**Kick-off: wet blast cabinet for two operators**

Repair shops that overhaul pumps and gearboxes want to clean, degrease and satin-finish castings without dust. They've asked us for a wet blast cabinet: glass bead in water, driven by compressed air, with two people working side by side through gloves.

**Work**
- Parts up to 1,200 mm long, 500 mm wide, 900 mm high and 250 kg, on a base of at least 300 x 300 mm. They come in from a lift table that rises to 1,050 mm.
- Arm openings centred 1,050 to 1,300 mm above the floor.
- At least 120 litres of slurry, warmed from 15 to 40 °C within two hours.
- Six hours of blasting a day, indoors, in the wet.

**Site**
- Floor space 1,800 x 2,100 mm with everything shut, the foot control apart. It must pass a 2,400 mm high doorway.
- Moved empty by a forklift with forks 1,150 mm long and 120 x 45 mm in section; under 1,000 kg.
- Supply 415 V, three phases and neutral, 16 A.
- Air at 7 bar, 1.8 m³/min, and water at 2 to 6 bar, both on G1/2 male hose ends.
- Mist leaves by a 110 mm duct, waste water by a G1 female hose end.

**Safety**
- Opening the cabinet stops the blast, and it restarts only on a deliberate command.
- Electrical enclosures to IP54.

**Business**
- 40 machines a year, at a works cost of no more than £16,000.
- We are a small-batch sheet-metal fabricator. Our largest sheet is 3,000 x 1,500 mm, and no part may need more than £2,000 of tooling.

# The design

## What the work and the site fix

Full, the machine carries about 1,260 kg: 818 of its own, 150 of water, up to 40 of bead and 250 of work. The hard cases are a casting on the middle of one floor beam, an abrasive slurry that reaches every wet bearing and seal, and a lift by forks.

The width comes from our sheet. At 1,500 mm, front and roof are one piece, 460 + 683 + 1,323 = 2,466 mm long before folding, with no seam over the operators.

The depth is a sum. Parked guns and their hoses take the front 467 mm and the pump starts at 1,100 mm, which leaves 633 mm for a part 500 mm wide. The chamber is therefore 1,500 mm deep too.

The centre of mass lies an estimated 850 mm behind the front wall. Fork channels of 775 mm would end 75 mm short of it, and the machine would tip backward until its front rail caught under the forks. They are therefore 1,100 mm long, with the cross rail at their ends. The gauntlets' cuffs stand 30 mm out in front, so the forks reach 1,150 − 30 = 1,120 mm in, right through the channels.

## Door, sump and pump: the three layout choices

| Choice | Alternative | Why it loses |
|---|---|---|
| Door in the right side, hinged at the rear | Front that opens | Window, gloves and wiper would all hang on the door |
| Shallow pan over a steep sump | One 60° hopper | From rim to sump floor it needs (743 − 183) x tan 60° = 970 mm, but the rim is only 878 mm up. Raising it takes the work floor past the lift table |
| Pump on a long shaft at 45° through the rear wall | Pump outside the sump | Its shaft seal would run in bead |
| | Upright pump in the sump | Its column would stand in the middle of the work floor |

The work floor ends up 918 mm high. The sump holds about 150 litres to the mouth of the overflow pipe. Its front and rear fall at 60°, and its floor falls to the drain.

## Keeping bead out of the pump's bearings

Both bearings sit in one housing, the lower one about 250 mm above the water at 655 mm. Below them the shaft hangs free, so there is no bearing or gland in the slurry. Leakage up the shaft falls back through ports in the column.

The price is an overhang of 646 mm from lower bearing to impeller, so the shaft is 42 mm thick. Its stiffness is 3EI/(a²(a + b)) = 240 N/mm with a = 646 and b = 236 mm. With about 3.5 kg at the end, the first critical speed is near 2,500 rpm, against 1,420 running. This is an estimate to be tested.

The 240 mm impeller has a rim speed of 17.8 m/s. I expect about 130 L/min at 1.5 bar, also to be tested.

## Air and heat within the site's supply

Each gun has a 4 mm air jet in a 10 mm nozzle. At 4 bar gauge a jet passes 0.2 L/s per mm² and bar absolute: 0.2 x 12.6 x 5 = 12.6 L/s, or 0.75 m³/min. Two guns take 1.5 m³/min.

A 3 kW heater warms 150 litres by 25 °C in 150 x 4.19 x 25 / 3 = 5,240 s, or 87 minutes before losses. A level switch cuts it off 40 mm above its tips. The whole machine draws 8.3 A.

## A floor for 250 kg

Four lift-out panels, 6 mm thick, lie on hollow bearers 60 x 30 mm. The two free bearers have a keel 50 x 8 mm welded underneath. With the whole load at mid-span, 2,450 N x 1,486 / 4 = 910 N·m on 10,800 mm³ gives 84 MPa.

Castings come in over both right panels. The front one spans only 315 mm from bearer to bearer, but the rear one 653 mm. With joists only in the middle of the floor and 440 mm to each side, the outer 269 mm of both rear panels would hang free, so each has a further joist along its outer edge. The whole load in the middle of a joist, 2,450 N x 653 / 4 = 400 N·m on 4,600 mm³, gives 87 MPa.

With its sill 10 mm higher, the door's lower seal would stand 7 mm above the floor, where a tall casting could catch and topple. It therefore ends 3 mm below the floor's top. A loose bridge plate, 540 x 320 x 6 mm with bevelled ends, lies on the floor and on the lift table, which stands level with the floor and no more than 160 mm off it. The rows of holes in the front and rear panels don't line up, so both its pegs drop into the right rear panel, in the outermost holes 815 and 981 mm behind the front wall. Pegs set evenly about the plate's middle would hold it too far back. These stand 32 and 198 mm behind its middle, so it covers 513 to 1,053 mm, midway between the parked guns and the pump, and a part 500 mm wide has 20 mm of plate to spare on each side. With the whole load over the middle of the gap on a base 300 mm wide, 2,450 N x 160 / 4 = 98 N·m on 1,800 mm³ gives 54 MPa, and the plate sags 0.2 mm. Between jobs it lies pegged on the right fork channel.

## Materials and processes at 40 a year

The works cost decides the steel. 316 costs roughly half as much again as 304 and gains little in fresh water, so the cabinet is 304. The tooling limit decides the wet end of the pump: polyurethane poured in simple moulds, which also stands up to bead.

| Pieces | Material | Process | What it asks of the shape |
|---|---|---|---|
| Legs, walls, hopper, covers | 304, 2 to 4 mm | Laser, fold, weld | Straight bends, one inside radius per thickness |
| Rails, bearers, ribs | 304 bar and hollow section | Sawn, welded | Constant sections |
| Floor panels, bridge plate | 304, 6 mm | Laser; the plate's ends milled to a bevel | Flat |
| Linings | Natural rubber, 6 mm | Cut from sheet, bonded | Flat pieces that stop short of welds |
| Shaft, bearing housing, welded fittings | 304 | Turned | Round; both bearing seats bored in one chucking |
| Hinge brackets and leaves, latch | 304 | Milled | Reached from few sides |
| Volute, impeller, suction cover, manifold, gun bodies | Polyurethane | Cast | Thick walls, threads cut afterwards |
| Blast nozzles | Tungsten carbide | Sintered | Round bore with a conical entry |
| Air jets; nozzle nuts | Brass; acetal | Turned | Hexagon for a spanner; flutes for the hand |

Bought parts include the motor, bearings, seals, valves, hoses, gauntlets, glass, lamps, wiper motor and arm, heater, switches and rail devices.

## Stopping the blast when the door opens

A coded switch on the door and the stop button feed a safety relay. The relay drops a contactor in the pump's supply and an air valve ahead of the regulator. A separate button resets it, and only if both pump contactors have dropped out.

## Order of assembly

1. Weld stand, hopper, chamber and fittings, with the studs pressed in first. Leak test, then powder coat.
2. Bond the linings; fit window, wiper and lamps.
3. Build the pump on the bench and lower it through the rear wall on two guides.
4. Fit heater, valves, settling tank, air line, guns and hoses.
5. Fit and wire the controls; close the covers; lay the floor; clamp on the gauntlets; peg the bridge plate onto its fork channel.
6. Hang the door, set latch and switch, and test.

## Check against the brief

| Target | Verdict |
|---|---|
| Part 1,200 x 500 x 900 mm | Met: 1,390 mm long beside the rinse hose, 633 mm between parked guns and pump once the gauntlets, which hang 615 mm in, are drawn out, 1,014 mm high from the bridge plate to the door's upper seal |
| 250 kg | To be tested: 84 MPa in a free bearer, 87 MPa in a joist and 54 MPa in the bridge plate |
| Lift table at 1,050 mm | Met: it stands level with the work floor, 918 mm up |
| Arm openings | Met: four, 1,175 mm high |
| 120 litres | Met: about 150, less some 7 for the pump |
| 40 °C in two hours | To be tested; 87 minutes without losses |
| Six hours a day | To be tested: wear of nozzles and pump |
| 1,800 x 2,100 mm | Met: 1,598 x 1,880 mm over latch, gauntlets and tank outlet |
| 2,400 mm doorway | Met: 2,113 mm, plus the lift of the forks |
| Forks; under 1,000 kg | Mass met: 818 kg. Lift to be tested: the forks fit openings of 198 x 69 mm and go right through, and the centre of mass lies about 1,100 − 850 = 250 mm ahead of the channels' ends |
| 16 A; 1.8 m³/min | Met: 8.3 A; 1.5 m³/min with both guns at 4 bar, and within the supply up to about 4.9 bar |
| Air, water, duct, drain | Met: two G1/2 ports, 110 mm spigot, G1 male |
| Door stops the blast | Met in the circuit; to be tested |
| IP54 | To be tested; the orders for isolator, heater, motors, air valves, foot switch and cable glands must still name it |
| £16,000 | Not costed; served by 304, folded sheet and poured moulds. The parts list must be priced before release |
| £2,000 of tooling a part | Not shown: quotes are needed for the moulds and the nozzle's sintering die |

Weak spots, all still open:
- **Lifting.** The forks must go right through, with the machine drained. We must ask the buyer whether his truck carries 818 kg at 850 + 30 = 880 mm from the forks' heels.
- **View.** The wiper clears about 510 mm of the 874 mm of visible glass, from 235 mm left to 275 mm right of the middle. The operators stand 301 mm off it, so the glass straight ahead of each stays unwiped. Each needs a wiper of his own.
- **Pan.** At 33° in front, behind and on the left it will hold some bead, which has to be rinsed down. If a trial shows that the hose can't do it, the pan needs spray jets.
- **Strainer.** Its 8 mm holes pass grit that could lodge in the 4.5 mm gap round a gun's jet. They must be made smaller than that gap, and more numerous to keep the inflow.
- **Sill.** The bridge plate is laid by hand. Without it a casting's foot could drop into the gap before the lift table, so the operating instructions call for it. Its two peg holes lie over the outer joist and collect bead, which has to be rinsed out before the plate will lie flat. Whether the buyer will take a loose plate, or wants a hinged one, is yet to be asked.
- **Pump.** It has no brake and runs down after the door opens. The run-down must be timed; if slurry still leaves the guns by then, the door needs a switch that locks it.

design.py (build123d, millimetres) builds the pieces and their assembly, and ends with product, the parts list, where each made piece names the folder of its shop programs. Its other words: bodies: what moves as one, the first standing still; joins: how the copies of a body hold; joints: a tree, each at 0 in the pose drawn; stops: copies that meet at the end of a range; loops: pins that close a linkage; followers: pushed along until they touch; springs: their two ends; order: each copy with the way it comes from, and how far; show: about six seconds of the product at work; carries: the load of its use; yearly: how many are made in a year; spec: the ratings, loads, sizes and flows of such a product; drives: what moves each axis; tools: tool points with their payload; harnesses: wires and cables with their ends, holds and runs, cut to length; tolerances: datums, sizes and fits that matter, by piece. Part 1 of 8:

FILE: design.py
"""Wet blast cabinet with four glove ports. x = 0 is the middle, y = 0 the front wall, z = 0 the floor."""

import math

from build123d import *


# ---------------------------------------------------------------- sizes

# Threads: major diameter, pitch. Pipe threads are made up with sealant
G18, G14, G12, G1, G112 = (9.73, 0.907), (13.16, 1.337), (20.96, 1.814), (33.25, 2.309), (47.8, 2.309)  # ISO 228
M3, M4, M5, M6, M8, M10, M16 = (3, 0.5), (4, 0.7), (5, 0.8), (6, 1), (8, 1.25), (10, 1.5), (16, 2)
M16_FINE, M20_FINE, BARREL, NUT_THREAD = (16, 1.5), (20, 1.5), (22, 1.5), (42, 2)
DRILL_ANGLE, TAP_ROOM = 118, 3  # pitches of drilled hole under a blind thread
CLEAR = {M3: 3.4, M4: 4.5, M5: 5.5, M6: 6.6, M8: 9, M10: 11, M16_FINE: 16.2, M20_FINE: 20.2, BARREL: 22.3}  # holes for screws to ISO 273, for glands and for panel devices
HEXAGON = {4: (7, 2.8, 3.2), 5: (8, 3.5, 4.7), 6: (10, 4, 5.2), 8: (13, 5.3, 6.8), 10: (16, 6.4, 8.4), 16: (24, 10, 14.8)}  # flats, head, nut
LOCK_NUT_H, WASHER, WASHER_T = {6: 7, 8: 9.2}, {6: (6.4, 12), 8: (8.4, 16)}, 1.6  # ISO 7040; ISO 7089

# Cabinet
WIDTH, DEPTH = 1500, 1500
HALF = WIDTH / 2
SKIRT_Z, KNEE_Z, ROOF_Z = 870, 1330, 1990  # lower edge of the chamber, fold of the front, roof
LEAN = 15  # of the upper front
SHEET, SHEET_R = 3, 4  # walls and legs; inside bend radius
THICK, THICK_R = 4, 5  # hopper
THIN, THIN_R = 2, 2  # covers, tray, tank
SEAM_GAP, WELD_PLAY = 0.3, 0.2  # between flanges that meet at a welded corner; of a spigot in its hole
BOX_CORNER = 1.6  # outer radius of hollow sections, in walls
LINING, CLAMPED, LINING_GAP = 6, 5.4, 2  # bonded rubber, free and under a strip; it stops so far short of a weld
GASKET, GASKET_FREE = 2.4, 3  # flat gaskets, as squeezed and as cut

# Stand
RAIL_W, RAIL_H, CROSS_W = 50, 25, 60
RAIL_WALL = 3  # of the front rail; the others are solid, as the machine hangs on them when it is lifted by its fork channels
RAIL_HOLE, JIG_HOLE_X, JIG_HOLE_DEEP = 6, -260, 10  # the front rail's vent; the welding jig's pin in a side rail, from its middle
LEG_FRONT, LEG_REAR, LEG_SIDE, LEG_LIP, LIP_DROP = 80, 90, 195, 25, 40
WING, WING_FOOT = 120, 5  # the front legs' wings run so far in and back, and end so far off the floor
FORK_W, FORK_H, FORK_L, FORK_X = 210, 75, 1100, 340  # they end well behind the centre of mass
FORK_T, FORK_R = 6, 9  # sheet and inside bend radius of the fork channels, whose tops carry the lifted machine

# Hopper, on its wet side: a shallow pan, and under it a steep sump whose floor falls to the drain
RIM_Z, RIM_LIP, RIM_IN = 878, 30, SHEET + THICK
SUMP_Z, SUMP_LEFT, SUMP_RIGHT, SUMP_FRONT = 637, -368, 615, 378
SUMP_REAR = DEPTH - SUMP_FRONT
BOTTOM_LEFT, BOTTOM_RIGHT = (-50, 310), (315, 262)  # x, z
SUMP_SLOPE = 60  # front and rear
PAN_LINING_IN, MAT_IN, SLEEVE_WAY = (14, 4, 3, 4), 8, 52  # the pan's lining from rim, valley, crease and valley; the sump's mat from its sides; the hole round the air sleeve
WATER_Z = 655  # 150 litres
HEATER_AT, OVERFLOW_AT, DECANT_AT, RETURN_AT = (-50, 400), (-150, 580), (380, 490), (450, 605)  # x, z on the sump's rear
LEVEL_AT, LEVEL_FORK, LEVEL_BODY = (70, 585), 40, (30, 75)  # the level switch's fork comes dry 40 above the heater's tips
FILL_AT, FILL_NOSE, FILL_DEEP, FILL_MOUTH = (-45, 1010), 45, 36, (8, 30)  # fresh water falls from the rear wall, over the door's sill; the mouth: across, off the wall
DRAIN_AT = (800, 292)  # y, z on its right
OVERFLOW_D, OVERFLOW_WALL, OVERFLOW_R, OVERFLOW_IN, OVERFLOW_OUT = 38, 1.5, 57, 55, 530
HEATER_BOSS, DRAIN_NIPPLE, FILL_SOCKET, WELD_TAIL, WELD_SOCKET = (58, 65), (32, 38), (20, 24), (20, 25), (27, 31)  # welded fittings: spigot, collar
BOSS_H, NIPPLE_H, SOCKET_H = 24, 40, 30  # seats of heater, valves and level switch off the wet face
HEATER_WAY, HEATER_THREAD, DRAIN_WAY, DRAIN_THREAD = 50, 16, 25, 14  # bores, and lengths of thread
TANK_X, TANK_W, TANK_D, TANK_H, TANK_OUTLET_Z = -150, 420, 300, 280, 180
WEIR_Y, WEIR_TOP, WEIR_H, WEIR_GAP = (130, 215), 260, 220, 120  # the water leaves a chamber by a gap at one side
TANK_STUD_X, TANK_STUD_IN, TANK_BRACKET = 80, 25, (210, 40, 35)  # the bracket: long, on the rail, up the tank
TANK_LID_LIP, TANK_LID_PLAY, TANK_LID_SLOT, TANK_LID_GRIP = 15, 1, (60, 110), (25, 240)  # slot for the spout: across, deep; finger hole: across, from the front
SPOUT, SPOUT_ON, SPOUT_R, SPOUT_Z = (46, OVERFLOW_D - 0.6), 30, 50, 200  # outside and bore; pushed so far onto the pipe; its lower end
TANK_BOLTS, TANK_THREAD = [(side * TANK_STUD_X - TANK_X, TANK_STUD_IN) for side in (-1, 1)], 12  # on the rear rail

# Work floor
FLOOR_Z = 912  # underside of the panels
BEARER_W, BEARER_H, BEARER_Y = 60, 30, (375, 750, 1463)
JOIST_X = (-440, 440, 0, -713, 713)  # the outer two lie against the hopper's lip
KEEL_L, KEEL_H, KEEL_T, KEEL_TAPER, KEEL_TOE = 1360, 50, 8, 160, 10
LEDGE = 30
PANEL, PANEL_T, PANEL_GAP, PERFORATION, PERFORATION_PITCH = 738, 6, 2, 14, 32
HOSE_NOTCH, PUMP_NOTCH, GUIDE_NOTCH, NOTCH_RIM = (66, 180), (130, 440), (16, 150), 20  # across, deep; no holes so near them
HAND_HOLE, HAND_HOLE_AT = (32, 110), (295, 150)  # two to lift each panel by
CROSSING_L, CROSSING_W, CROSSING_BEVEL = 320, 540, (30, 1)  # the loose bridge plate to the lift table; its bevels: long, and the edge that is left
CROSSING_PEG, CROSSING_PEG_AT, CROSSING_STOW = (12, 5), (-100, 32, 6), (370, 500)  # pegs: across, and out of the plate; the first off its middle, and rows of the floor's holes to the second; its place on a fork channel
ROOF_RIB, ROOF_RIB_Y, ROOF_LINING_IN = 40, (365, 1100), 18
LINING_Z = (FLOOR_Z + 10, ROOF_Z - ROOF_RIB - 8)  # the walls are lined from the floor to the ribs
STRIP_Z, STRIP_W, STRIP_PITCH, STRIP_END = FLOOR_Z + 35, 30, 175, 22  # strips clamp the rear lining's foot on both sides of the pump's well
STRIP_X, STRIP_STUDS = (-362, 578), (5, 2)

# Front; u runs to the right, v up the slope from the fold, w out of it
PORT_X, PORT_Z = (-425, -177, 177, 425), 1175
COLLAR_D, COLLAR_OUT, CUFF = 224, 25, 3
BAND_W, NARROW_BAND, BAND_T = 12, 9, 0.8
GLOVE_T, GLOVE_FOLDS = 2, ((25, 1), (115, 0.7), (170, 1.15), (260, 0.6), (305, 1))  # each fold of a sleeve: the angle at which it begins, and how deep it falls
GLOVE_ROWS = (  # sections from cuff to knuckles: distance in, sway outward, drop, half width, half height, depth of the folds
    (-23, 0, 0, 107, 107, 0), (-6, 0, 0, 99, 99, 0.27), (85, 3, 14, 87, 88, 0.3), (170, 10, 42, 76, 77, 0.23), (260, 20, 86, 65, 66, 0.12),
    (350, 32, 142, 52, 52, 0.04), (425, 40, 184, 42, 36, 0), (485, 42, 208, 52, 24, 0), (535, 42, 218, 52, 17, 0))
GLOVE_FINGERS, GLOVE_FINGER_D, THUMB_AT, THUMB_D, THUMB_L = ((-34, 55), (-11.5, 72), (11.5, 80), (34, 72)), 21, (36, 462, -200), 24, 75  # a finger: off the hand's middle, long
WINDOW_W, WINDOW_H, WINDOW_R, WINDOW_V = 920, 400, 85, 338  # over the rubber
RUBBER_W, RUBBER_LAP, GLASS_IN, GLASS = 23, 8, 16, 6
RUBBER_T, FILLER_IN, FILLER_W, FILLER_H, FILLER_SUNK = 15, 9, 5, 3.5, 2.5  # the locking strip lies in the rubber's outer face
BADGE_W, BADGE_H, BADGE_Z, BADGE_HOLES = 290, 76, 972, 274
HOOD_W, HOOD_H, HOOD_FACE_W, HOOD_FACE_H, HOOD_OUT, HOOD_V = 706, 244, 508, 180, 158, 668  # inside
LUG_L, LUG_W, LUG_HOLE = 29, 22, 16
WASH_U, WASH_V, WASH_W = -195, 606, 100
KNOB_L, KNOB_STEM, KNOB_NECK, KNOB_HEAD = 60, (14, 28), (20, 32, 42), (30, 46)  # across, and from where to where
WASH_BAR, WASH_PIPE_D, WASH_PIPE_IN = 25, 18, 10  # the wash pipe, and its spigot through the sheet
WASH_BORE, WASH_VALVE = (10, 76), 28  # the pipe's wider bore: across, deep; the valve's body
WASH_PATH, WASH_BEADS = ((0, 0, -4), (0, 0, -58), (50, -42, -58), (95, -68, -20)), 10  # the jointed hose
KNOB_PILOT, KNOB_HOLE, KNOB_WAY, KNOB_OFF = (5.8, 28), (6, 26), 18, 27  # drilled and reamed: across, deep; its hole in the hood; from the valve's middle
HOOD_LIFT, STEM_WAY = 14, 9  # a keyhole passes the valve's stem as the hood is lifted off its studs
KNOB_SCREW_Z, STEM_FLAT = 21, 2.5  # its set screw lies outside the hood, and bears on a flat

# Roof
COVER_W, COVER_TOP, COVER_REAR = 710, 2113, 1028
COVER_FLANGE, COVER_STUD_Y = 30, (480, 940)
COVER_SLOT = (22, 48)  # ways through its ends for the water tube and the cables
LIGHT_Y, LIGHT_W, LIGHT_L, LIGHT_R, PANE_LAP, FRAME_LAP = 680, 380, 480, 20, 20, 50  # opening under the lamps
PANE_STUD_OUT, PANE_STUD_PITCH = 34, (260, 300)  # from the opening; along its sides and its ends
LAMP_L, LAMP_D, LAMP_AXIS, LAMP_CLAMPS, LAMP_HOLES, LAMP_FOOT, LAMP_X = 540, 40, 32, 420, 62, 2, 95
LAMP_STUDS = [(side * LAMP_X + k * LAMP_HOLES / 2, 0) for side in (-1, 1) for k in (-1, 1)]  # along a bridge
BRIDGE_SPAN, BRIDGE_H, BRIDGE_FOOT, BRIDGE_W, BRIDGE_HOLES = 510, 85, 35, 30, 556
RINSE_X, RINSE_Y = -322, 285
VENT_X, VENT_Z, VENT_D, VENT_L = -610, 1870, 110, 70  # for the 110 mm duct that leads the mist outdoors
BAFFLE_W, BAFFLE_D, BAFFLE_Z = 250, 100, 1705

# Wiper
WIPER_U, WIPER_V = 30, 612
BLADE_L, BLADE_R, BLADE_H = 250, 297, 28  # length; spindle to its middle; height off the glass
ROCKER, CRANK, LINK = 40, 24, 120
ROCKER_W, LINK_W, CRANK_W, GEARMOTOR_W = 26.2, 39.1, 44, 59  # planes of the linkage
SPINDLE_D, BOSS_D, BOSS_HALF, BOSS_COLLAR, WIPER_SEAL = 12, 30, 25, (35, 4), (22, 8)  # collar and seal seat: across, long
ROCKER_T, CRANK_T, SHOULDER_D, ARM_SCREW_W = 12, 8, 8, -35
LINK_EYE, CRANK_EYE, GEARMOTOR_SHAFT, GEARMOTOR_WAY = 18, 20, 8, 14  # across
WIPER_BRACKET_W, WIPER_BRACKET_X = 60, (-25, 62, 100)  # its nose, web and toe, from the crank
SPINDLE_FLATS = ((-46, -32), (ROCKER_W + 1, ROCKER_W + ROCKER_T))  # they run out at its ends
WIPER_BUSH = (SPINDLE_D, 14, 20, 12)  # bore, outside, flange, length
GEARMOTOR_T, TAG_END, TAG_PITCH = 33, -100, 20.8  # its case; its motor's solder tags
GEARMOTOR_HOLES = [(x, y) for x in (-35, 13) for y in (-15, 15)]
WIPER_STUDS = [(86, y) for y in (-17, 17)]  # from the crank

# Door
DOOR_FRONT, DOOR_REAR, DOOR_BOTTOM, DOOR_TOP, DOOR_KNEE = 108, 1470, 880, 1966, 1316
DOOR_OUT, DOOR_T, DOOR_R = 35, 4, 8  # outer face off the wall; skin; corners
STILE_W, STILE_T, STILE_Y, HINGE_POST = 25, 8, 1464, 40  # a flat bar on the door and a post in the cabinet take the force of the hinges' stops
SEAL_IN, SEAL_W, SEAL_FOOT, SEAL_SQUEEZE = 8, 20, 4, 3
RIM_H, OPENING_R, SILL_Z, SILL_SEAL_Z, SILL_SEAL_W, SILL_IN = 20, 25, 887, 887, 12, 30  # the door's seal ends 3 below the floor's top
DOOR_FRAME_IN, DOOR_FRAME_W, DOOR_FRAME_H = 85, 40, 30
BORDER_STUD_IN, BORDER_STUD_Z, BORDER_WASHER = 60, (1010, 1160, 1340, 1650, 1850), (6.4, 18, 2)
DOOR_OPEN = 110
HINGE_X, HINGE_Y, HINGE_Z = 770, 1490, (1020, 1423, 1826)
HINGE_PIN, KNUCKLE_R, HINGE_H, LEAF_H, HINGE_PLATE = 10, 9.5, 100, 45, 8
HINGE_BUSH, HINGE_PLAY = (HINGE_PIN, 12, 18, 12), 0.5  # bore, outside, flange, length; end play of a leaf
HINGE_STUDS, HINGE_PLATE_X, PIN_HEAD = [(-55, z) for z in (-30, 30)], (-72, 11), (16, 4)
LATCH_Z, BOLT_D, BOLT_UP, BOLT_OUT, BOLT_FLAT, BOLT_NOSE = 1276, 20, 20, 24, 2, 6
HANDLE_PIVOT, HANDLE_L, HANDLE_W, HANDLE_TURN, FINGER_D, FINGER_T = (55, 46), 205, 36, 33, 10, 8
LATCH_L, LATCH_W, LATCH_H, FOOT_W, FOOT_H, LATCH_PIN = 114, 42, 53, 90, 5, 6
LATCH_FOOT_X, LATCH_SLOT, HANDLE_BEND, HANDLE_TAPER, HANDLE_HEEL, HANDLE_T, HANDLE_TIP = (6, 84), (-22, 27), 70, 100, 10, 10, (24, -8, -1)  # the tip: across, under, over
LATCH_BORE, LATCH_SPRING, SPRING_GUIDE, BOLT_SLOT, BOLT_RELIEF = 104, 35, 10, 30, 3.2
SPRING_FREE, SPRING_D, SPRING_WIRE, SPRING_TURNS = 50, 16, 1.4, 7
LATCH_STUDS = [(x, y) for x in (20, 70) for y in (-34, 34)]
KEEPER_STUDS, KEEPER_FOOT = [(-58, y) for y in (-34, 34)], 6
KEEPER_OUT, KEEPER_TOE, KEEPER_FRONT, KEEPER_REAR, ROLLER_D, ROLLER_X = 88, -72, -46, -12, 14, -20
KEEPER_WINDOW, KEEPER_WINDOW_Z, KEEPER_WINDOW_R = 22, (14, 82), 5.5
SENSOR_Y, SENSOR_L, SENSOR_W, SENSOR_H, SENSOR_HOLES, SENSOR_GAP = 365, 88, 25, 13, 68, 5
SENSOR_PAD, SENSOR_RECESS = 6, (8.3, 2)  # the tapped pad under it; room for a screw's head: across, deep
SENSOR_Z, SENSOR_SCREWS = ROOF_Z + SENSOR_PAD, [(0, side * SENSOR_HOLES / 2) for side in (-1, 1)]
MAGNET_LAP = 30  # of the magnet's bracket on the door
TRAY_W, TRAY_H, TRAY_Z, TRAY_FRONT = 82, 44, 812, 40
TRAY_DRAIN = (805, 1470)

# Pump, along its axis from the dry face of the well plate
PUMP_X, PUMP_TILT, WELL, WELL_Z, WELL_T, WELL_HOLE = 240, 45, 425, 960, 12, 340
PLATE_D, PLATE_BORE, PLATE_T = 405, 62, 12
PLATE_BOLTS, MOTOR_BOLTS, HOUSING_SCREWS, COLUMN_SCREWS, VOLUTE_BOLTS = (375, 6), (165, 4, 45), (97, 6), (100, 6), (308, 8, 22.5)  # circle, count, first angle
STOOL_D, STOOL_L, MOTOR_FLANGE_T = 139.7, 98, 14
TUBE_SEAT, STOOL_SEAT, COLUMN_SEAT = 2, (140, 131), 76.5  # stool and column stand in seats in their flanges, whose faces and registers are turned after welding
PILOT_D, PILOT_H, PILOT_RECESS, PILOT_PLAY, NECK_D = 85, 3, 3.5, 0.05, 60  # the cap centres the column, and the column's foot the volute's neck
FACE_RING, FACE_GROOVE = (110, 2), (115.4, 110, 1.5)  # an O-ring seals each end of the bearing housing; its groove: outside, inside, deep
ARM_X, ARM_W, ARM_T, ARM_L, ARM_EYE = 130, 50, 8, 290, 26  # the lifting arms' eyes lie outside the rear wall
GUIDE_X, GUIDE_T, GUIDE_H, GUIDE_PLAY, GUIDE_FOOT_Z = 90, 6, 22, 1.5, (500, 625)  # the casing slides in and out on two guides
PUMP_RPM = 1420  # the rim runs at 17.8 m/s: 14 m of head at 130 L/min, or 1.5 bar in slurry of density 1.1
MOTOR_P, MOTOR_N, MOTOR_LA, MOTOR_D, MOTOR_E = 200, 130, 11, 24, 50  # IEC 90 B5
MOTOR_AC, MOTOR_LB, MOTOR_AD, MOTOR_BOX, MOTOR_COWL = 174, 283, 134, 98, 69.6
COUPLING_D, COUPLING_HUB, COUPLING_GAP = 55, 30, 18  # jaw hub 24
KEY_W, KEY_H, KEY_L, KEY_SEAT, KEY_WAY = 8, 7, 25, 4, 3.3  # keyed shaft 24
HUB_KEYWAY = KEY_W + 0.06  # D10, so that the impeller slides off
HOUSING_D, HOUSING_END, HOUSING_SPIGOT, HOUSING_BORE = 120, -255, 80, 76
UPPER_BEARING, WAVE_H, RECESS = (35, 46.8, 72, 17), 3, 4.3  # 6207; fitted height of the spring on it; the housing's seat in the plate
LOWER_BEARING, LOWER_BEARING_Z, K5, BEARING_PLAY = (45, 57.8, 85, 19), -250, 0.01, 0.15  # 6209; the seats' oversize; its end play
CREEP_RING, CREEP_GROOVE = (71, 2), (75, 2.8)  # an O-ring keeps the floating ring from creeping round in its seat
CIRCLIP_GROOVE, CIRCLIP_SLOT, CIRCLIP_T, CIRCLIP_B, CIRCLIP_LUG = 42.5, 1.85, 1.75, 4.7, 6.7  # DIN 471 45
SHAFT_D, SHAFT_NECK, SHAFT_BODY, SHAFT_COLLAR, SHAFT_THREAD = 42, 30, 44, (52, 30), 24  # wet length; above and between the bearings; collar: across, long
CAP_T, CAP_WEB, SHAFT_SEAL, FLINGER_D = 16, (48, 12), (62, 8), 64  # the cap's web and its seal: across, high
COLUMN_FLANGE_T, COLUMN_D, COLUMN_L, FOOT_T = 10, 76.1, 569, 8
VOLUTE_D, VOLUTE_H, VOLUTE_WALL, SUCTION_T, EYE, CLAMP_RING_T = 330, 48, 12, 16, 70, 6
TONGUE_GAP, TONGUE_ANGLE, SPIRAL_ANGLE, SPIRAL_STEPS = 3, 60, 342, 12
IMPELLER_D, IMPELLER_H, SHROUD, VANES, HUB_D, HUB_L = 240, 27, 8, 6, 44, 50
BACK_VANES, BACK_VANE_H, BACK_VANE_ROOT, IMPELLER_WASHER = 12, 5, 30, (17, 40, 6)  # DIN 7349 M16
VANE_LINE, VANE_T, HUB_DISC, HUB_DISC_Z = ((38, 0), (76, 40), (114, 60)), 9, 90, (15, 18)  # a vane's root, middle and tip: radius, angle
OUTLET_R, OUTLET_D, DELIVERY_L = 126, 26, 200
STRAINER_D, STRAINER_H, STRAINER_HOLE, STRAINER_RINGS = 130, 50, 8, ((34, 6), (68, 12), (102, 18))  # holes in its end: circle, count
STRAINER_HOLES = [(15 * k + 7.5, z) for k in range(24) for z in (12, 25, 38)]  # degrees, height
STOOL_DRAIN, COLUMN_PORTS, HUB_HOLES = (8, 14), (25, (40, 120)), (10, 68, 6)  # holes: across, then heights or circle and count
MANIFOLD, MANIFOLD_L, MANIFOLD_WALL, STIR_PORT, GUN_PORT, MANIFOLD_TURN = 60, 130, 12, 105, 42, 14  # turned so that it passes the well with its tails and valve
STIRRER_AT, STIRRER_L, STIRRER_CONE, STIRRER_BORE = (0, 660, 400), 35, 20, 10
STIRRER_TIP, STIRRER_D, STIRRER_COLLAR, STIRRER_FOOT = 15, 22, 30, (100, 35)  # the bracket's foot: across, up the wall

# Guns and hoses
GUN_X, GUN_Y, GUN_Z, GUN_TURN = (-45, 215), 440, 1290, (-66, -72)
PAIR_X, PAIR_Y, PAIR_LEAN, TIE_Z = (-17, 305), 165, (0, -6), (1225, 1320, 1410)  # each gun's two hoses rise side by side
FEED_Z, PAIR_KNEE_Z, PAIR_JOIN_Z = 778, 1060, 1195  # the slurry hose under the floor; the hoses bend over their valves, and meet
VALVE_BAR_W, VALVE_BAR_T, GUN_AIR_Y, ANGLE_TAIL = 70, 6, 95, (20, 8)  # each gun's two valves stand above the floor on a bar; the angle tail's axis and seat
LOOP_Z, LOOP_R, HOSE_R = (1532, 1556), (85, 125), (100, 65)  # slurry, air: crown and radius of the loop over to the gun; other bends
GUN_D, GUN_L, BRANCH_ANGLE, BRANCH_ROOT, BRANCH_L, BRANCH_WAY = 44, 95, 30, 25, 92, 16
GUN_NECK, GUN_SHOULDER, BRANCH_D, CHAMBER_L, NOZZLE_GROOVE = 34, (62, 76), 33, 58, (31.4, 26, 1.6)  # the O-ring's groove: outside, inside, deep
JET_BORE, JET_D, JET_TIP, JET_THREAD, JET_WAY = 4, 10, 10, 17, (7, 42)  # the way behind the jet: bore, depth under the hexagon
JET_BEAD = (11.4, 4)  # it keeps the sleeve on: across, from the tip
SLEEVE_D, SLEEVE_L, NOZZLE_BORE, NOZZLE_D, NOZZLE_L, NOZZLE_FLANGE = 13, 44, 10, 22, 55, (34, 8)
NOZZLE_CONE = ((22, 0), (NOZZLE_BORE + 0.6, -9))  # diameter and height of its ends
NUT_D, NUT_HALF, NUT_THREAD_L, FLUTES = 54, 18, 21, (6, 57, 12)  # flutes: across, circle, count
HOLDER_X, HOLDER_D, HOLDER_R = 100, 20, 40  # a round arm, from the wall between two glove ports round to the gun
HOLDER_FOOT, HOLDER_FOOT_T = ((30, -18), (100, 60)), 6  # its width at two heights from the arm
GUN_COLLAR_W, GUN_COLLAR_H, GUN_COLLAR_NOSE, GUN_COLLAR_PLAY, STAR_KNOB = 40, 25, 30, 0.5, (40, 30, 25)  # the knob: across, screw, height
SLURRY_HOSE, AIR_HOSE, RINSE_HOSE, DRAIN_HOSE, WATER_TUBE, GAUGE_TUBE = (31, 19), (20, 13), (17, 10), (26, 19), (10, 7), (6, 4)  # outside, bore
TAIL_HEX, BARB, TAIL_FLATS, TAIL_THREAD, JET_FLATS = 8, 32, 24, 13, 19
G1_DEEP, G12_DEEP, G14_DEEP = 18, 15, 10  # threads of ports
AIR_PIPE, SLURRY_PIPE = (21.3, 14.9), (33.7, 27.3)  # pipes DN 15 and DN 25: outside, bore
SLURRY_WAY, AIR_WAY, WATER_WAY, NIPPLE_BODY, NIPPLE_COLLAR = 14, 9, 6, 16, 30  # bores of the tails; the roof nipple's body: long, across
RINSE_GUN_AT, RINSE_GUN_D, RINSE_GUN_L, RINSE_COLLAR, RINSE_HOLDER = (-590, 150, 1160), 24, 150, 12, (44, 25, 90)  # its holder: across, beyond the hole, down the wall
RINSE_HOLDER_T, RINSE_HOLDER_R = 6, 12
RINSE_LOOP = ((-600, 235, 975), (-690, 620, 975), (-690, 620, 1340))  # the slack that lets the nozzle reach the whole chamber
TIE_W, TIE_T, TIE_HEAD = 4.8, 1.3, (8, 5.6)
SMALL_BALL, LARGE_BALL, BALL = (G12, 58, 26, 15), (G1, 74, 40, 25), 1.55  # ball valves: thread, length, flats, bore; the ball, in bores
SMALL_LEVER, LARGE_LEVER = 45, 115  # their reach
CHECK_L, CHECK_FLATS, NIPPLE_L, ELBOW, FILTER_W = 45, 27, 50, 28, 53  # non-return valve, barrel nipple, elbow from its middle, air filter

# Controls on the wings: along the wing from its fold, height
GAUGE_AT, REGULATOR_AT, AIR_VALVE_SCREWS = (42, 730), (89, 640), [(92, 342), (61, 262)]
GAUGE_D, REGULATOR_NECK = 52, 42  # where they pass the wing
GAUGE_BACK, REGULATOR_BACK, G18_DEEP, ELBOW_RISE = -42, -62, 9, 8  # their G1/8 ports; a push-in elbow's axis stands so much more than its tube off its seat
AIR_LINE, AIR_VALVE_Z, AIR_VALVE_L, REGULATOR_L, AIR_TEE_Z = 35, 302, 100, 70, 858  # the line's distance behind the wing
BLAST_VALVE_L, UNION_L, UNION_SEAT, UNION_COLLAR, UNION_FLATS = 58, 40, 18, (30, 4), 37  # the union's seat off the valve; its collar: across, high
AIR_SLEEVE_D, AIR_SLEEVE_Z, AIR_SLEEVE_H, O_RING_Z, O_RING_GROOVE = 32, 796, 55, 48, (25.2, 3.4)
TEE_W, TEE_H, TEE_ENDS, WATER_BAR = 40, 50, (-38, 70), (36, 95)
TEE_PORT_Y, TEE_PORT_Z, TEE_CROSS_X, TEE_GALLERIES = (-22, 44), 30, 4, ((15, 33), (10, 96))  # the upright and the cross hole: across, deep
STATION_AT, STATION_W, STATION_H, STATION_BASE, STATION_LID = (151, 561), 80, 196, 40, 12
STOP_Y, RESET_Y, SELECTOR_Y = 56, 15, (-18, -51)
STATION_WALL, STATION_ENTRY_Y, CONTACT_BLOCK, CONTACT_Z = 3, -82, (40, 30, 37), -33  # the contact blocks' terminals lie so far under the lid's face
STATION_STUDS = [(-20, y) for y in (-80, 80)]
STATION_LID_SCREWS = [(x, y) for x in (-31, 31) for y in (-89, 89)]
PEDAL_GLAND_AT = (99, 56)
PEDAL_AT, PEDAL_TURN = (-236, -340), 50
GUARD_W, GUARD_H, GUARD_L, GUARD_WALL, GUARD_BACK = 156, 130, 180, 3, 55
GUARD_BOSS, GUARD_BOSS_AT, GUARD_LUG, GUARD_LUG_AT = (20, 64), (63, 145), (22, 4), (66, 170)  # across, high; off the middle, from the mouth
PEDAL_PIVOT, PEDAL_CABLE_Z = (102, 33), 25
WATER_BLOCK_AT = (-HALF + SHEET, 1360, 110)
GALLERY_D, GALLERY_X, WATER_PORT_Z, RISER_HOLE = 10, 19, (22, 55), 14  # the water block's upright hole; its inlet and its rear port; the way through the leg
CHECK_VALVE_AT, FILL_VALVE_L, FILL_VALVE_STOP = (-305, 1050, 208), 60, 15  # its tubes end so far from its middle
TUBE_CLIP_Z, FILL_CLIP_Z, TUBE_OFF, PUSH_IN = (1000, 1425, 1850), 920, 18, 9  # the water tube's axis off the wall; a tube's end from the middle of its fitting

# Control box on the rear wall
BOX_X, BOX_Z, BOX_W, BOX_H, BOX_D, BOX_LIP = -390, 1310, 450, 600, 180, 25
BOX_STUDS = [(x, y) for x in (-180, 180) for y in (-255, 255)]
BOX_SEAL_W, BOX_SEAL_FREE, BOX_SEAL, BOX_SKIRT, BOX_PLAY = 15, 5, 3.5, 16, 2  # sponge strip, free and squeezed; the door's folded edge
BOX_HINGE_OUT, BOX_HINGE_Z, BOX_HINGE_Y, BOX_OPEN = 13, 170, (-200, 200), 173  # the pin, off the box's side and off the wall
BOX_LUG_R, BOX_LUG_T, BOX_LUG_FOOT = 8, 8, (-28, -5)  # the foot: along the box's side, from the pin
BUFFER_D, BUFFER_H, BUFFER_AT = 22, 10, (136, 27)  # the open door lies against the pump motor's cowl
BOX_LOCKS, LOCK_L = [(175, y) for y in (-190, 190)], 18
LOCK_CAM, CAM_W, CAM_T, CAM_Z, CAM_RAMP = 38, 18, 4, -18.1, (6, 2.5)
BOX_GLANDS = [(42 * k, 70) for k in (1, 0, -1, 4, 3, 2, -2, -3, -4)] + [(42 * k, 112) for k in (-2, -3)]  # three for power, eight for control: along, off the wall
DIN_Y, DIN_L, DUCT_Y, UPRIGHT_DUCT = (145, -38, -190), 330, (240, 50, -125), (180, 50)
DUCT_W, DUCT_H, DUCT_WALL, DUCT_SLOT, DUCT_PITCH, DUCT_COVER, DUCT_BEAD = 25, 75, 1.5, 17, 25, 1.2, (0.5, 2)  # the bead that holds a cover: deep, high
DIN_H, RAIL_FACE = 7.5, 5.5  # a top-hat rail's height; from a device's back to the face of its rail
# Rail devices: width, height, depth, height of the front, depth of the shoulders, upper terminals, lower terminals
BREAKER_1, BREAKER_3, BREAKER_4 = ((17.8 * len(upper.split()), 85, 68, 45, 44, upper, lower) for upper, lower in (("1", "2"), ("1 3 5", "2 4 6"), ("2 4 6 8", "1 3 5 7")))
MOTOR_BREAKER, CONTACTOR = (45, 90, 76, 45, 50, "1 3 5", "2 4 6"), (45, 58, 73, 34.8, 51.1, "1 3 5 13 21 A1", "2 4 6 14 22 A2")
SUPPLY, MONITOR = (40, 125, 113, 100, 100, "P1 P2 M1 M2", "PE N L"), (22.5, 90, 68, 45, 44, "L1 L2 L3", "11 14 12")
SAFETY_RELAY, TERMINAL, END_STOP = (45, 100, 115, 80, 95, "A1 A2 23 24 33 34 41", "S11 S12 S21 S22 S34 13 14"), (6.2, 47.7, 42, 33.4, 31.5, "1", "2"), 8
TERMINALS, EARTHS = 40, (17, 21, 25, 39, 40)  # the row, and the places of the earth terminals in it
ISOLATOR_AT, ISOLATOR_BLOCK = (150, 125), (50, 56, 60)  # up and out on the box's side; its switch block
HEATER_SWITCH_AT = (-240, 110)  # below it
BOX_EARTH_AT, BOND_AT, DOOR_EARTH_AT, WALL_EARTH_AT = (-75, 80), (-60, 45), (-165, -80), (-140, 1170)  # earth studs: up and out on the box's side, on its door, on the wall
RING_T = 1  # a ring terminal under its nut
MOUNT_W, MOUNT_H, MOUNT_AT = 19, 5, (-165, 115)  # tie mounts at both ends of the door's earth loop: up and out on the box's side

# Cable ways
CONTROL_CABLE, POWER_CABLE = 6, 10.4  # across
GLAND_GRIP, JACKET_IN = 15, 12  # from a gland's seat out to where it grips, and in to the jacket's end
SADDLE_H, SADDLE_HOLE, CABLE_X, COVER_WAY = 8, 20, -110, 300
CABLE_TUBE, CABLE_TUBE_WALL, CABLE_RAIL_IN, CABLE_RAIL_Z = 20, 3, 16, 790  # rails from leg to leg
LEFT_TIE_X, HEATER_TIE_X, LEVEL_TIE_X, RIGHT_TIE_X = -615, -290, -130, range(560, -401, -320)  # ties on the rear one
EARTH_SLACK = 25  # an earth core is so much longer than its fellows, and lets go last
ROOF_SADDLES = [(690, 430, 0), (690, 800, 0), (450, 1170, 90), (50, 1170, 90), (CABLE_X, 1400, 0), *((COVER_WAY, y, 0) for y in (1075, 960, 620, 360, 215))]  # x, y, turn
REAR_SADDLES = [*((CABLE_X, z, 0) for z in (1870, 1430, 990)), (PUMP_X - 255, 1100, 0)]  # x, z, turn
LEG_SADDLE_Y, LEG_SADDLE_Z, HOOD_SADDLE_V = 150, (250, 650), 648


def sin(degrees):
    return math.sin(math.radians(degrees))


def cos(degrees):
    return math.cos(math.radians(degrees))


def tan(degrees):
    return math.tan(math.radians(degrees))


def frame(origin, z_dir, x_dir):
    return Plane(origin=origin, x_dir=x_dir, z_dir=z_dir).location


def point(place, x=0, y=0, z=0):
    return (place * Pos(x, y, z)).position


def way(place, x=0, y=0, z=1):
    return point(place, x, y, z) - point(place)


def polar(r, angle):
    return r * cos(angle), r * sin(angle)


def bolt_circle(d, count, start=0):
    return [polar(d / 2, start + 360 * k / count) for k in range(count)]


def strip_holes(count):
    return [((k - (count - 1) / 2) * STRIP_PITCH, 0) for k in range(count)]


def slope_y(z):
    """The upper front's distance behind the lower one."""
    return (z - KNEE_Z) * tan(LEAN)


def sump_front(z):
    return SUMP_FRONT + (SUMP_Z - z) / tan(SUMP_SLOPE)


def sump_rear(z):
    return SUMP_REAR - (SUMP_Z - z) / tan(SUMP_SLOPE)


def on_sump_rear(x, z):
    """A place on the wet face, its z pointing out through the wall."""
    return frame((x, sump_rear(z), z), (0, sin(SUMP_SLOPE), -cos(SUMP_SLOPE)), (-1, 0, 0))


def on_sump_right(y, z):
    up, along = Vector(SUMP_RIGHT - BOTTOM_RIGHT[0], 0, SUMP_Z - BOTTOM_RIGHT[1]), Vector(0, 1, 0)
    return frame(Vector(SUMP_RIGHT, y, SUMP_Z) - up * ((SUMP_Z - z) / up.Z), along.cross(up), along)


def spots(place, points, z=0, turn=Rot()):
    return [place * Pos(x, y, z) * turn for x, y in points]


def lifted(places, z):
    return [place * Pos(0, 0, z) for place in places]


# Places worked out from the sizes
BOTH = (-1, 1)
FLIP = Rot(180, 0, 0)
FRONT = frame((0, 0, 0), (0, -1, 0), (1, 0, 0))
REAR = frame((0, DEPTH, 0), (0, 1, 0), (-1, 0, 0))
SIDE = frame((HALF, 0, 0), (1, 0, 0), (0, 1, 0))
SLOPE = frame((0, 0, KNEE_Z), (0, -cos(LEAN), sin(LEAN)), (1, 0, 0))
LEFT_WING = frame((LEG_FRONT - HALF, 0, 0), (1, -1, 0), (1, 1, 0))
RIGHT_WING = frame((HALF - LEG_FRONT, 0, 0), (-1, -1, 0), (1, -1, 0))
DRAIN = on_sump_right(*DRAIN_AT)
PAN_FALL = math.degrees(math.atan2(RIM_Z - SUMP_Z, SUMP_FRONT - RIM_IN))  # at the front and rear
HEATER, OVERFLOW, DECANT, RETURN, LEVEL = (on_sump_rear(*at) for at in (HEATER_AT, OVERFLOW_AT, DECANT_AT, RETURN_AT, LEVEL_AT))
FILL, FILL_OUTLET = REAR * Pos(-FILL_AT[0], FILL_AT[1]), Pos(0, -FILL_SOCKET[1] / 2, -FILL_MOUTH[1]) * Rot(90, 0, 0)
TANK = Pos(TANK_X, DEPTH, 0)
TANK_OUTLET = TANK * frame((0, TANK_D - THIN, TANK_OUTLET_Z), (0, 1, 0), (1, 0, 0))
OVERFLOW_END = OVERFLOW * Pos(0, 0, OVERFLOW_OUT)
PANEL_X = (PANEL + PANEL_GAP) / 2
CROSSING = Pos(*CROSSING_STOW, RAIL_H + FORK_H)
CROSSING_PEGS = [(CROSSING_PEG_AT[0], CROSSING_PEG_AT[1] + rows * PERFORATION_PITCH * sin(60)) for rows in (0, CROSSING_PEG_AT[2])]  # both in the right rear panel
REAR_INSIDE = FRONT * Pos(0, 0, SHEET - DEPTH)
POST_CORNER = Pos(HALF - SHEET - HINGE_POST, DEPTH - SHEET - HINGE_POST)
LIGHT = Pos(0, LIGHT_Y, ROOF_Z)
COVER_ENDS = [Pos(0, slope_y(ROOF_Z), ROOF_Z) * Rot(90 - LEAN, 0, 0) * Pos(0, 0, -THIN), Pos(0, COVER_REAR, ROOF_Z) * Rot(90 + LEAN, 0, 0)]
RINSE = Pos(RINSE_X, RINSE_Y, ROOF_Z)
WASH = SLOPE * Pos(WASH_U, WASH_V)
WASH_INLET = WASH * Pos(-WASH_VALVE / 2, 0, WASH_W) * Rot(0, -90, 0)
KNOB, KNOB_SCREW = WASH * Pos(0, -KNOB_OFF, WASH_W) * Rot(90, 0, 0), Pos(0, 0, KNOB_SCREW_Z) * Rot(0, -90, 0)
WIPER = SLOPE * Pos(WIPER_U, WIPER_V)
WIPER_DRIVE = WIPER * Pos(LINK, ROCKER - CRANK)
GEARMOTOR = WIPER_DRIVE * Pos(0, 0, GEARMOTOR_W) * Rot(0, 180, 0)
DOOR_INSIDE = SIDE * Pos(0, 0, DOOR_OUT - DOOR_T)
LATCH = SIDE * Pos(DOOR_FRONT, LATCH_Z, DOOR_OUT)
KEEPER = SIDE * Pos(DOOR_FRONT, LATCH_Z)
ROLLER_OUT = DOOR_OUT + BOLT_UP + BOLT_D / 2 - BOLT_FLAT + ROLLER_D / 2
SEAL_TOP = DOOR_OUT - DOOR_T - LINING + SEAL_SQUEEZE
SILL, SILL_L = SIDE * Pos((DOOR_FRONT + DOOR_REAR) / 2, SILL_SEAL_Z), DOOR_REAR - DOOR_FRONT - 2 * SILL_IN
BOLT_TRAVEL = (HANDLE_PIVOT[1] - BOLT_UP) * sin(HANDLE_TURN)
SENSOR = Pos(HALF - SENSOR_W / 2, SENSOR_Y, SENSOR_Z)
MAGNET = SENSOR * Pos(SENSOR_W + SENSOR_GAP, 0)
WELL_IN = WELL * cos(PUMP_TILT)
PUMP = frame((PUMP_X, DEPTH - SHEET - WELL_IN / 2, WELL_Z + WELL_IN / 2), (0, cos(PUMP_TILT), sin(PUMP_TILT)), (-1, 0, 0))
PLATE_TOP = GASKET + PLATE_T
UPPER_BEARING_Z = GASKET + RECESS - WAVE_H - UPPER_BEARING[3]
CREEP_Z, LOWER_SEAT_Z = UPPER_BEARING_Z + UPPER_BEARING[3] / 2, LOWER_BEARING_Z + LOWER_BEARING[3] / 2
MOTOR_Z = PLATE_TOP + STOOL_L - 2 * TUBE_SEAT + MOTOR_FLANGE_T
MOTOR = PUMP * Pos(0, 0, MOTOR_Z) * Rot(0, 180, 0)
MOTOR_GLAND, HEATER_GLAND = Pos(-MOTOR_BOX / 2 - 20, 106, -105) * Rot(0, -90, 0), Pos(62, 0, 55) * Rot(0, 90, 0)  # on these units
HEATER_SEAT = HEATER * Pos(0, 0, BOSS_H + GASKET)
SHAFT_TOP = MOTOR_Z - MOTOR_E - COUPLING_GAP
CAP_Z = HOUSING_END - CAP_T
COLUMN_TOP = CAP_Z - COLUMN_FLANGE_T
FOOT_TOP = COLUMN_TOP - COLUMN_L + 2 * TUBE_SEAT
VOLUTE_Z = FOOT_TOP - FOOT_T - VOLUTE_H
IMPELLER_Z = VOLUTE_Z + 2
HUB_Z = IMPELLER_Z + 6
KEYS_Z = (SHAFT_TOP - COUPLING_HUB / 2, HUB_Z + HUB_L / 2)
STRAINER_TOP = VOLUTE_Z - SUCTION_T - CLAMP_RING_T
SPLITTER = PUMP * Pos(0, OUTLET_R, FOOT_TOP + DELIVERY_L - G1_DEEP) * Rot(0, 0, -MANIFOLD_TURN)
MANIFOLD_PORTS = [Pos(side * MANIFOLD / 2, 0, z) * Rot(0, side * 90, 0) for side, z in ((1, GUN_PORT), (-1, GUN_PORT), (1, STIR_PORT))]
SPLITTER_PORTS = [SPLITTER * port for port in MANIFOLD_PORTS]
PAST_VALVE = Pos(0, 0, SMALL_BALL[1])
SLURRY_OUTLETS = [*SPLITTER_PORTS[:2], SPLITTER_PORTS[2] * PAST_VALVE]  # left gun, right gun, stirrer
GUNS = [Pos(x, GUN_Y, GUN_Z) * Rot(0, 0, turn) for x, turn in zip(GUN_X, GUN_TURN)]
HOLDERS = [Pos(x, GUN_Y, GUN_Z - NUT_HALF - GUN_COLLAR_H / 2) for x in GUN_X]
PAIRS = [Pos(x, PAIR_Y, PAIR_KNEE_Z) * Rot(0, lean, 0) * Pos(0, 0, -PAIR_KNEE_Z) for x, lean in zip(PAIR_X, PAIR_LEAN)]
PAIR_PITCH = (SLURRY_HOSE[0] + AIR_HOSE[0]) / 2
VALVE_BARS, VALVE_HOLES = [Pos(x - PAIR_PITCH / 2, 0, FLOOR_Z - SHEET - VALVE_BAR_T) for x in PAIR_X], [(PAIR_PITCH / 2, PAIR_Y), (-PAIR_PITCH / 2, GUN_AIR_Y)]
SLURRY_SOCKETS, AIR_SOCKETS = ([bar * Pos(*at) for bar in VALVE_BARS] for at in VALVE_HOLES)
SLURRY_VALVES, AIR_VALVES = ([socket * Pos(0, 0, SOCKET_H) * Rot(0, 0, turn) for socket, turn in zip(sockets, (180, 0))] for sockets in (SLURRY_SOCKETS, AIR_SOCKETS))
ANGLE_END = Pos(ANGLE_TAIL[1], 0, ANGLE_TAIL[0]) * Rot(0, 90, 0)
BRANCH = Pos(0, 0, BRANCH_ROOT) * Rot(0, BRANCH_ANGLE, 0)
BRANCH_END = BRANCH * Pos(0, 0, BRANCH_L)
GAUGE = RIGHT_WING * Pos(-GAUGE_AT[0], GAUGE_AT[1])
REGULATOR = RIGHT_WING * Pos(-REGULATOR_AT[0], REGULATOR_AT[1])
AIR = frame(point(RIGHT_WING, -REGULATOR_AT[0], 0, -AIR_LINE), (0, 0, 1), (1, -1, 0))
BLAST_VALVE_Z = REGULATOR_AT[1] + (REGULATOR_L + BLAST_VALVE_L) / 2 + TAIL_HEX
UNION = AIR * Pos(0, 0, BLAST_VALVE_Z + BLAST_VALVE_L / 2)
AIR_PIPE_Z, RISER_Z = AIR_VALVE_Z + AIR_VALVE_L / 2 - TAIL_THREAD, point(UNION).Z + UNION_L - TAIL_THREAD
AIR_PIPE_L, RISER_L = REGULATOR_AT[1] - REGULATOR_L / 2 + TAIL_THREAD - AIR_PIPE_Z, AIR_TEE_Z + TAIL_THREAD - RISER_Z
AIR_TEE = Pos(point(AIR, z=AIR_TEE_Z))
TEE_PORTS, TEE_PLUG = [Pos(-TEE_W / 2, y, TEE_PORT_Z) * Rot(0, -90, 0) for y in TEE_PORT_Y], Pos(TEE_CROSS_X, TEE_ENDS[1], TEE_PORT_Z) * Rot(-90, 0, 0)
AIR_PORTS = [AIR_TEE * port for port in TEE_PORTS]
AIR_OUTLETS = lifted(AIR_PORTS, CHECK_L)
STOP_VALVES = [*SLURRY_VALVES, SPLITTER_PORTS[2] * Rot(0, 0, 180), *AIR_VALVES]
NIPPLE_BARE = NIPPLE_L - 2 * TAIL_THREAD
AIR_ELBOW = Pos(point(AIR, z=AIR_VALVE_Z - AIR_VALVE_L / 2 - NIPPLE_BARE - ELBOW))
ELBOW_PORTS = [Pos(0, 0, ELBOW), frame((0, ELBOW, 0), (0, 1, 0), (0, 0, 1))]
AIR_FILTER = AIR_ELBOW * Pos(0, ELBOW + NIPPLE_BARE + FILTER_W / 2)
AIR_INLET = AIR_ELBOW * ELBOW_PORTS[1] * Pos(0, 0, NIPPLE_BARE + FILTER_W)
AIR_VALVE = RIGHT_WING * Pos(-REGULATOR_AT[0], AIR_VALVE_Z, -AIR_LINE)
BLAST_VALVE = RIGHT_WING * Pos(-REGULATOR_AT[0], BLAST_VALVE_Z, -AIR_LINE) * Rot(0, 90, 0)
COIL_ENTRY = Pos(0, -49, -44) * Rot(90, 0, 0)  # the M12 socket on the coils of both
STATION = LEFT_WING * Pos(*STATION_AT)
STATION_ENTRY = STATION * Pos(0, STATION_ENTRY_Y, -SHEET) * FLIP
STATION_FACE = STATION * Pos(0, 0, STATION_BASE + STATION_LID)
PEDAL = Pos(*PEDAL_AT) * Rot(0, 0, PEDAL_TURN)
WATER_BLOCK = Pos(*WATER_BLOCK_AT)
WATER_IN, WATER_TOP = Pos(WATER_BAR[0], 0, WATER_PORT_Z[0]) * Rot(0, 90, 0), Pos(GALLERY_X, 0, WATER_BAR[1])  # its ports
WATER_REAR = Pos(GALLERY_X, WATER_BAR[0] / 2, WATER_PORT_Z[1]) * Rot(-90, 0, 0)
BOX = REAR * Pos(-BOX_X, BOX_Z)
BOX_DOOR = BOX * Pos(0, 0, BOX_D + BOX_SEAL)  # its inner face
BOX_HINGES = [BOX * Pos(-BOX_W / 2 - BOX_HINGE_OUT, y, BOX_HINGE_Z) * FRONT for y in BOX_HINGE_Y]  # z points down
LOCKS = spots(BOX_DOOR, BOX_LOCKS, THIN)
CHASSIS = BOX * Pos(0, 0, THIN + HEXAGON[8][2] + SHEET)  # face of the mounting plate
DIN_RAILS, DUCTS = spots(Pos(), [(0, y) for y in DIN_Y]), [*spots(Pos(), [(0, y) for y in DUCT_Y]), Pos(*UPRIGHT_DUCT) * Rot(0, 0, 90)]  # on it
ISOLATOR, HEATER_SWITCH = (Pos(BOX_W / 2, *at) * Rot(0, 90, 0) for at in (ISOLATOR_AT, HEATER_SWITCH_AT))  # on the box
PORTS = [FRONT * Pos(x, PORT_Z) for x in PORT_X]
HINGES = [Pos(HINGE_X, HINGE_Y, z) for z in HINGE_Z]
BRIDGES = spots(LIGHT, [(0, side * LAMP_CLAMPS / 2) for side in BOTH])
TUBE_CLIPS = [*(REAR * Pos(-point(WATER_BLOCK, GALLERY_X).X, z) * Rot(0, 0, 180) for z in TUBE_CLIP_Z), Pos(RINSE_X, COVER_REAR + 30, ROOF_Z), REAR * Pos(-FILL_AT[0], FILL_CLIP_Z)]

SADDLES = [
    *(Pos(x, y, ROOF_Z) * Rot(0, 0, turn) for x, y, turn in ROOF_SADDLES),
    *(REAR * Pos(-x, z) * Rot(0, 0, turn) for x, z, turn in REAR_SADDLES),
    *(frame((side * (HALF - SHEET), LEG_SADDLE_Y, z), (-side, 0, 0), (0, -1, 0)) for side in BOTH for z in LEG_SADDLE_Z),
    SLOPE * Pos(COVER_WAY, HOOD_SADDLE_V),
]
BADGE_SCREWS = spots(FRONT, [(side * BADGE_HOLES / 2, BADGE_Z) for side in BOTH])
CABLE_RAILS = [Pos(side * (HALF - CABLE_RAIL_IN), DEPTH / 2, CABLE_RAIL_Z) for side in BOTH]
REAR_CABLE_RAIL = Pos(0, DEPTH - CABLE_RAIL_IN, CABLE_RAIL_Z)
TIE_MOUNTS = [BOX * Pos(THIN - BOX_W / 2, *MOUNT_AT) * Rot(0, 90, 0), BOX_DOOR * Pos(DOOR_EARTH_AT[0], MOUNT_AT[0]) * FLIP]

# Self-clinching studs, on the face that they stand out of
HINGE_FIXINGS = [hinge * Pos(x, DEPTH - HINGE_Y, z) * Rot(-90, 0, 0) for hinge in HINGES for x, z in HINGE_STUDS]
HOOD_FIXINGS = spots(SLOPE, [(side * (HOOD_W / 2 + LUG_HOLE), HOOD_V) for side in BOTH])
COVER_FIXINGS = [Pos(side * (COVER_W / 2 + LUG_HOLE), y, ROOF_Z) for side in BOTH for y in COVER_STUD_Y]
PANE_STUDS = [
    *((side * (LIGHT_W / 2 + PANE_STUD_OUT), k * PANE_STUD_PITCH[0] / 2) for side in BOTH for k in BOTH),
    *((k * PANE_STUD_PITCH[1] / 2, side * (LIGHT_L / 2 + PANE_STUD_OUT)) for side in BOTH for k in BOTH),
]
BRIDGE_FIXINGS = [bridge * Pos(side * BRIDGE_HOLES / 2, 0) for bridge in BRIDGES for side in BOTH]
LAMP_FIXINGS = [place for bridge in BRIDGES for place in spots(bridge, LAMP_STUDS, BRIDGE_H, FLIP)]
BRACKET_FIXINGS = BRIDGE_FIXINGS + spots(WIPER_DRIVE, WIPER_STUDS) + [clip * Pos(SADDLE_HOLE, 0) for clip in TUBE_CLIPS]
EARTHS_AT = {  # inside the box, on its door, outside the box, on the cabinet
    "box": BOX * Pos(THIN - BOX_W / 2, *BOX_EARTH_AT) * Rot(0, 90, 0), "door": BOX_DOOR * Pos(*DOOR_EARTH_AT) * FLIP,
    "bond": BOX * Pos(-BOX_W / 2, *BOND_AT) * Rot(0, -90, 0), "wall": REAR * Pos(-WALL_EARTH_AT[0], WALL_EARTH_AT[1]),
}
SADDLE_FIXINGS = [saddle * Pos(SADDLE_HOLE, 0) for saddle in SADDLES]

LINING_STUDS = [(x + along, STRIP_Z) for x, count in zip(STRIP_X, STRIP_STUDS) for along, _ in strip_holes(count)]
MAGNET_STUDS = [(SENSOR_Y + side * SENSOR_HOLES / 2, DOOR_TOP - MAGNET_LAP / 2) for side in BOTH]
BORDER_STUDS = [(DOOR_FRONT + BORDER_STUD_IN + max(0, z - DOOR_KNEE) * tan(LEAN), z) for z in BORDER_STUD_Z]

UP = (Align.CENTER, Align.CENTER, Align.MIN)
CUT = Mode.SUBTRACT


# ---------------------------------------------------------------- sketches and features


def route(points, radii, closed=False):
    """Straights through the points, with an arc of the given radius at each corner; a negative one is a chamfer."""
    points, edges, ends = [Vector(p) for p in points], [], []
    for k, (here, r) in enumerate(zip(points, radii)):
        if not r:
            ends.append((here, None, here))
            continue
        back, on = (points[k - 1] - here).normalized(), (points[(k + 1) % len(points)] - here).normalized()
        if r < 0:
            ends.append((here - back * r, None, here - on * r))
            continue
        half = back.get_angle(on) / 2
        ends.append((here + back * (r / tan(half)), here + (back + on).normalized() * (r / sin(half) - r), here + on * (r / tan(half))))
    for k, (start, middle, end) in enumerate(ends):
        if middle is not None:
            edges.append(Edge.make_three_point_arc(start, middle, end))
        elif start != end:
            edges.append(Edge.make_line(start, end))
        if closed or k < len(ends) - 1:
            edges.append(Edge.make_line(end, ends[(k + 1) % len(ends)][0]))
    return Wire(edges)


def outline(*corners):
    """A sketch through (x, y) or (x, y, corner radius), facing +z."""
    if sum(a[0] * b[1] - a[1] * b[0] for a, b in zip(corners, corners[1:] + corners[:1])) < 0:
        corners = corners[::-1]
    return Face(route([c[:2] for c in corners], [c[2] if len(c) > 2 else 0 for c in corners], closed=True))


def section(*corners):
    """Half the section of a round piece, through (diameter, z) or (diameter, z, corner radius)."""
    return Plane.XZ * outline(*[(c[0] / 2, *c[1:]) for c in corners])


def normal_of(corners):
    return sum((a.cross(b) for a, b in zip(corners, corners[1:] + corners[:1])), Vector()).normalized()


def inset(corners, amounts):
    """A flat polygon with each side moved inward by its own amount."""
    normal, moved = normal_of(corners), []
    for k, here in enumerate(corners):
        a, b = normal.cross(here - corners[k - 1]).normalized(), normal.cross(corners[(k + 1) % len(corners)] - here).normalized()
        c = a.dot(b)
        moved.append(here + (a * (amounts[k - 1] - c * amounts[k]) + b * (amounts[k] - c * amounts[k - 1])) / (1 - c * c))
    return moved
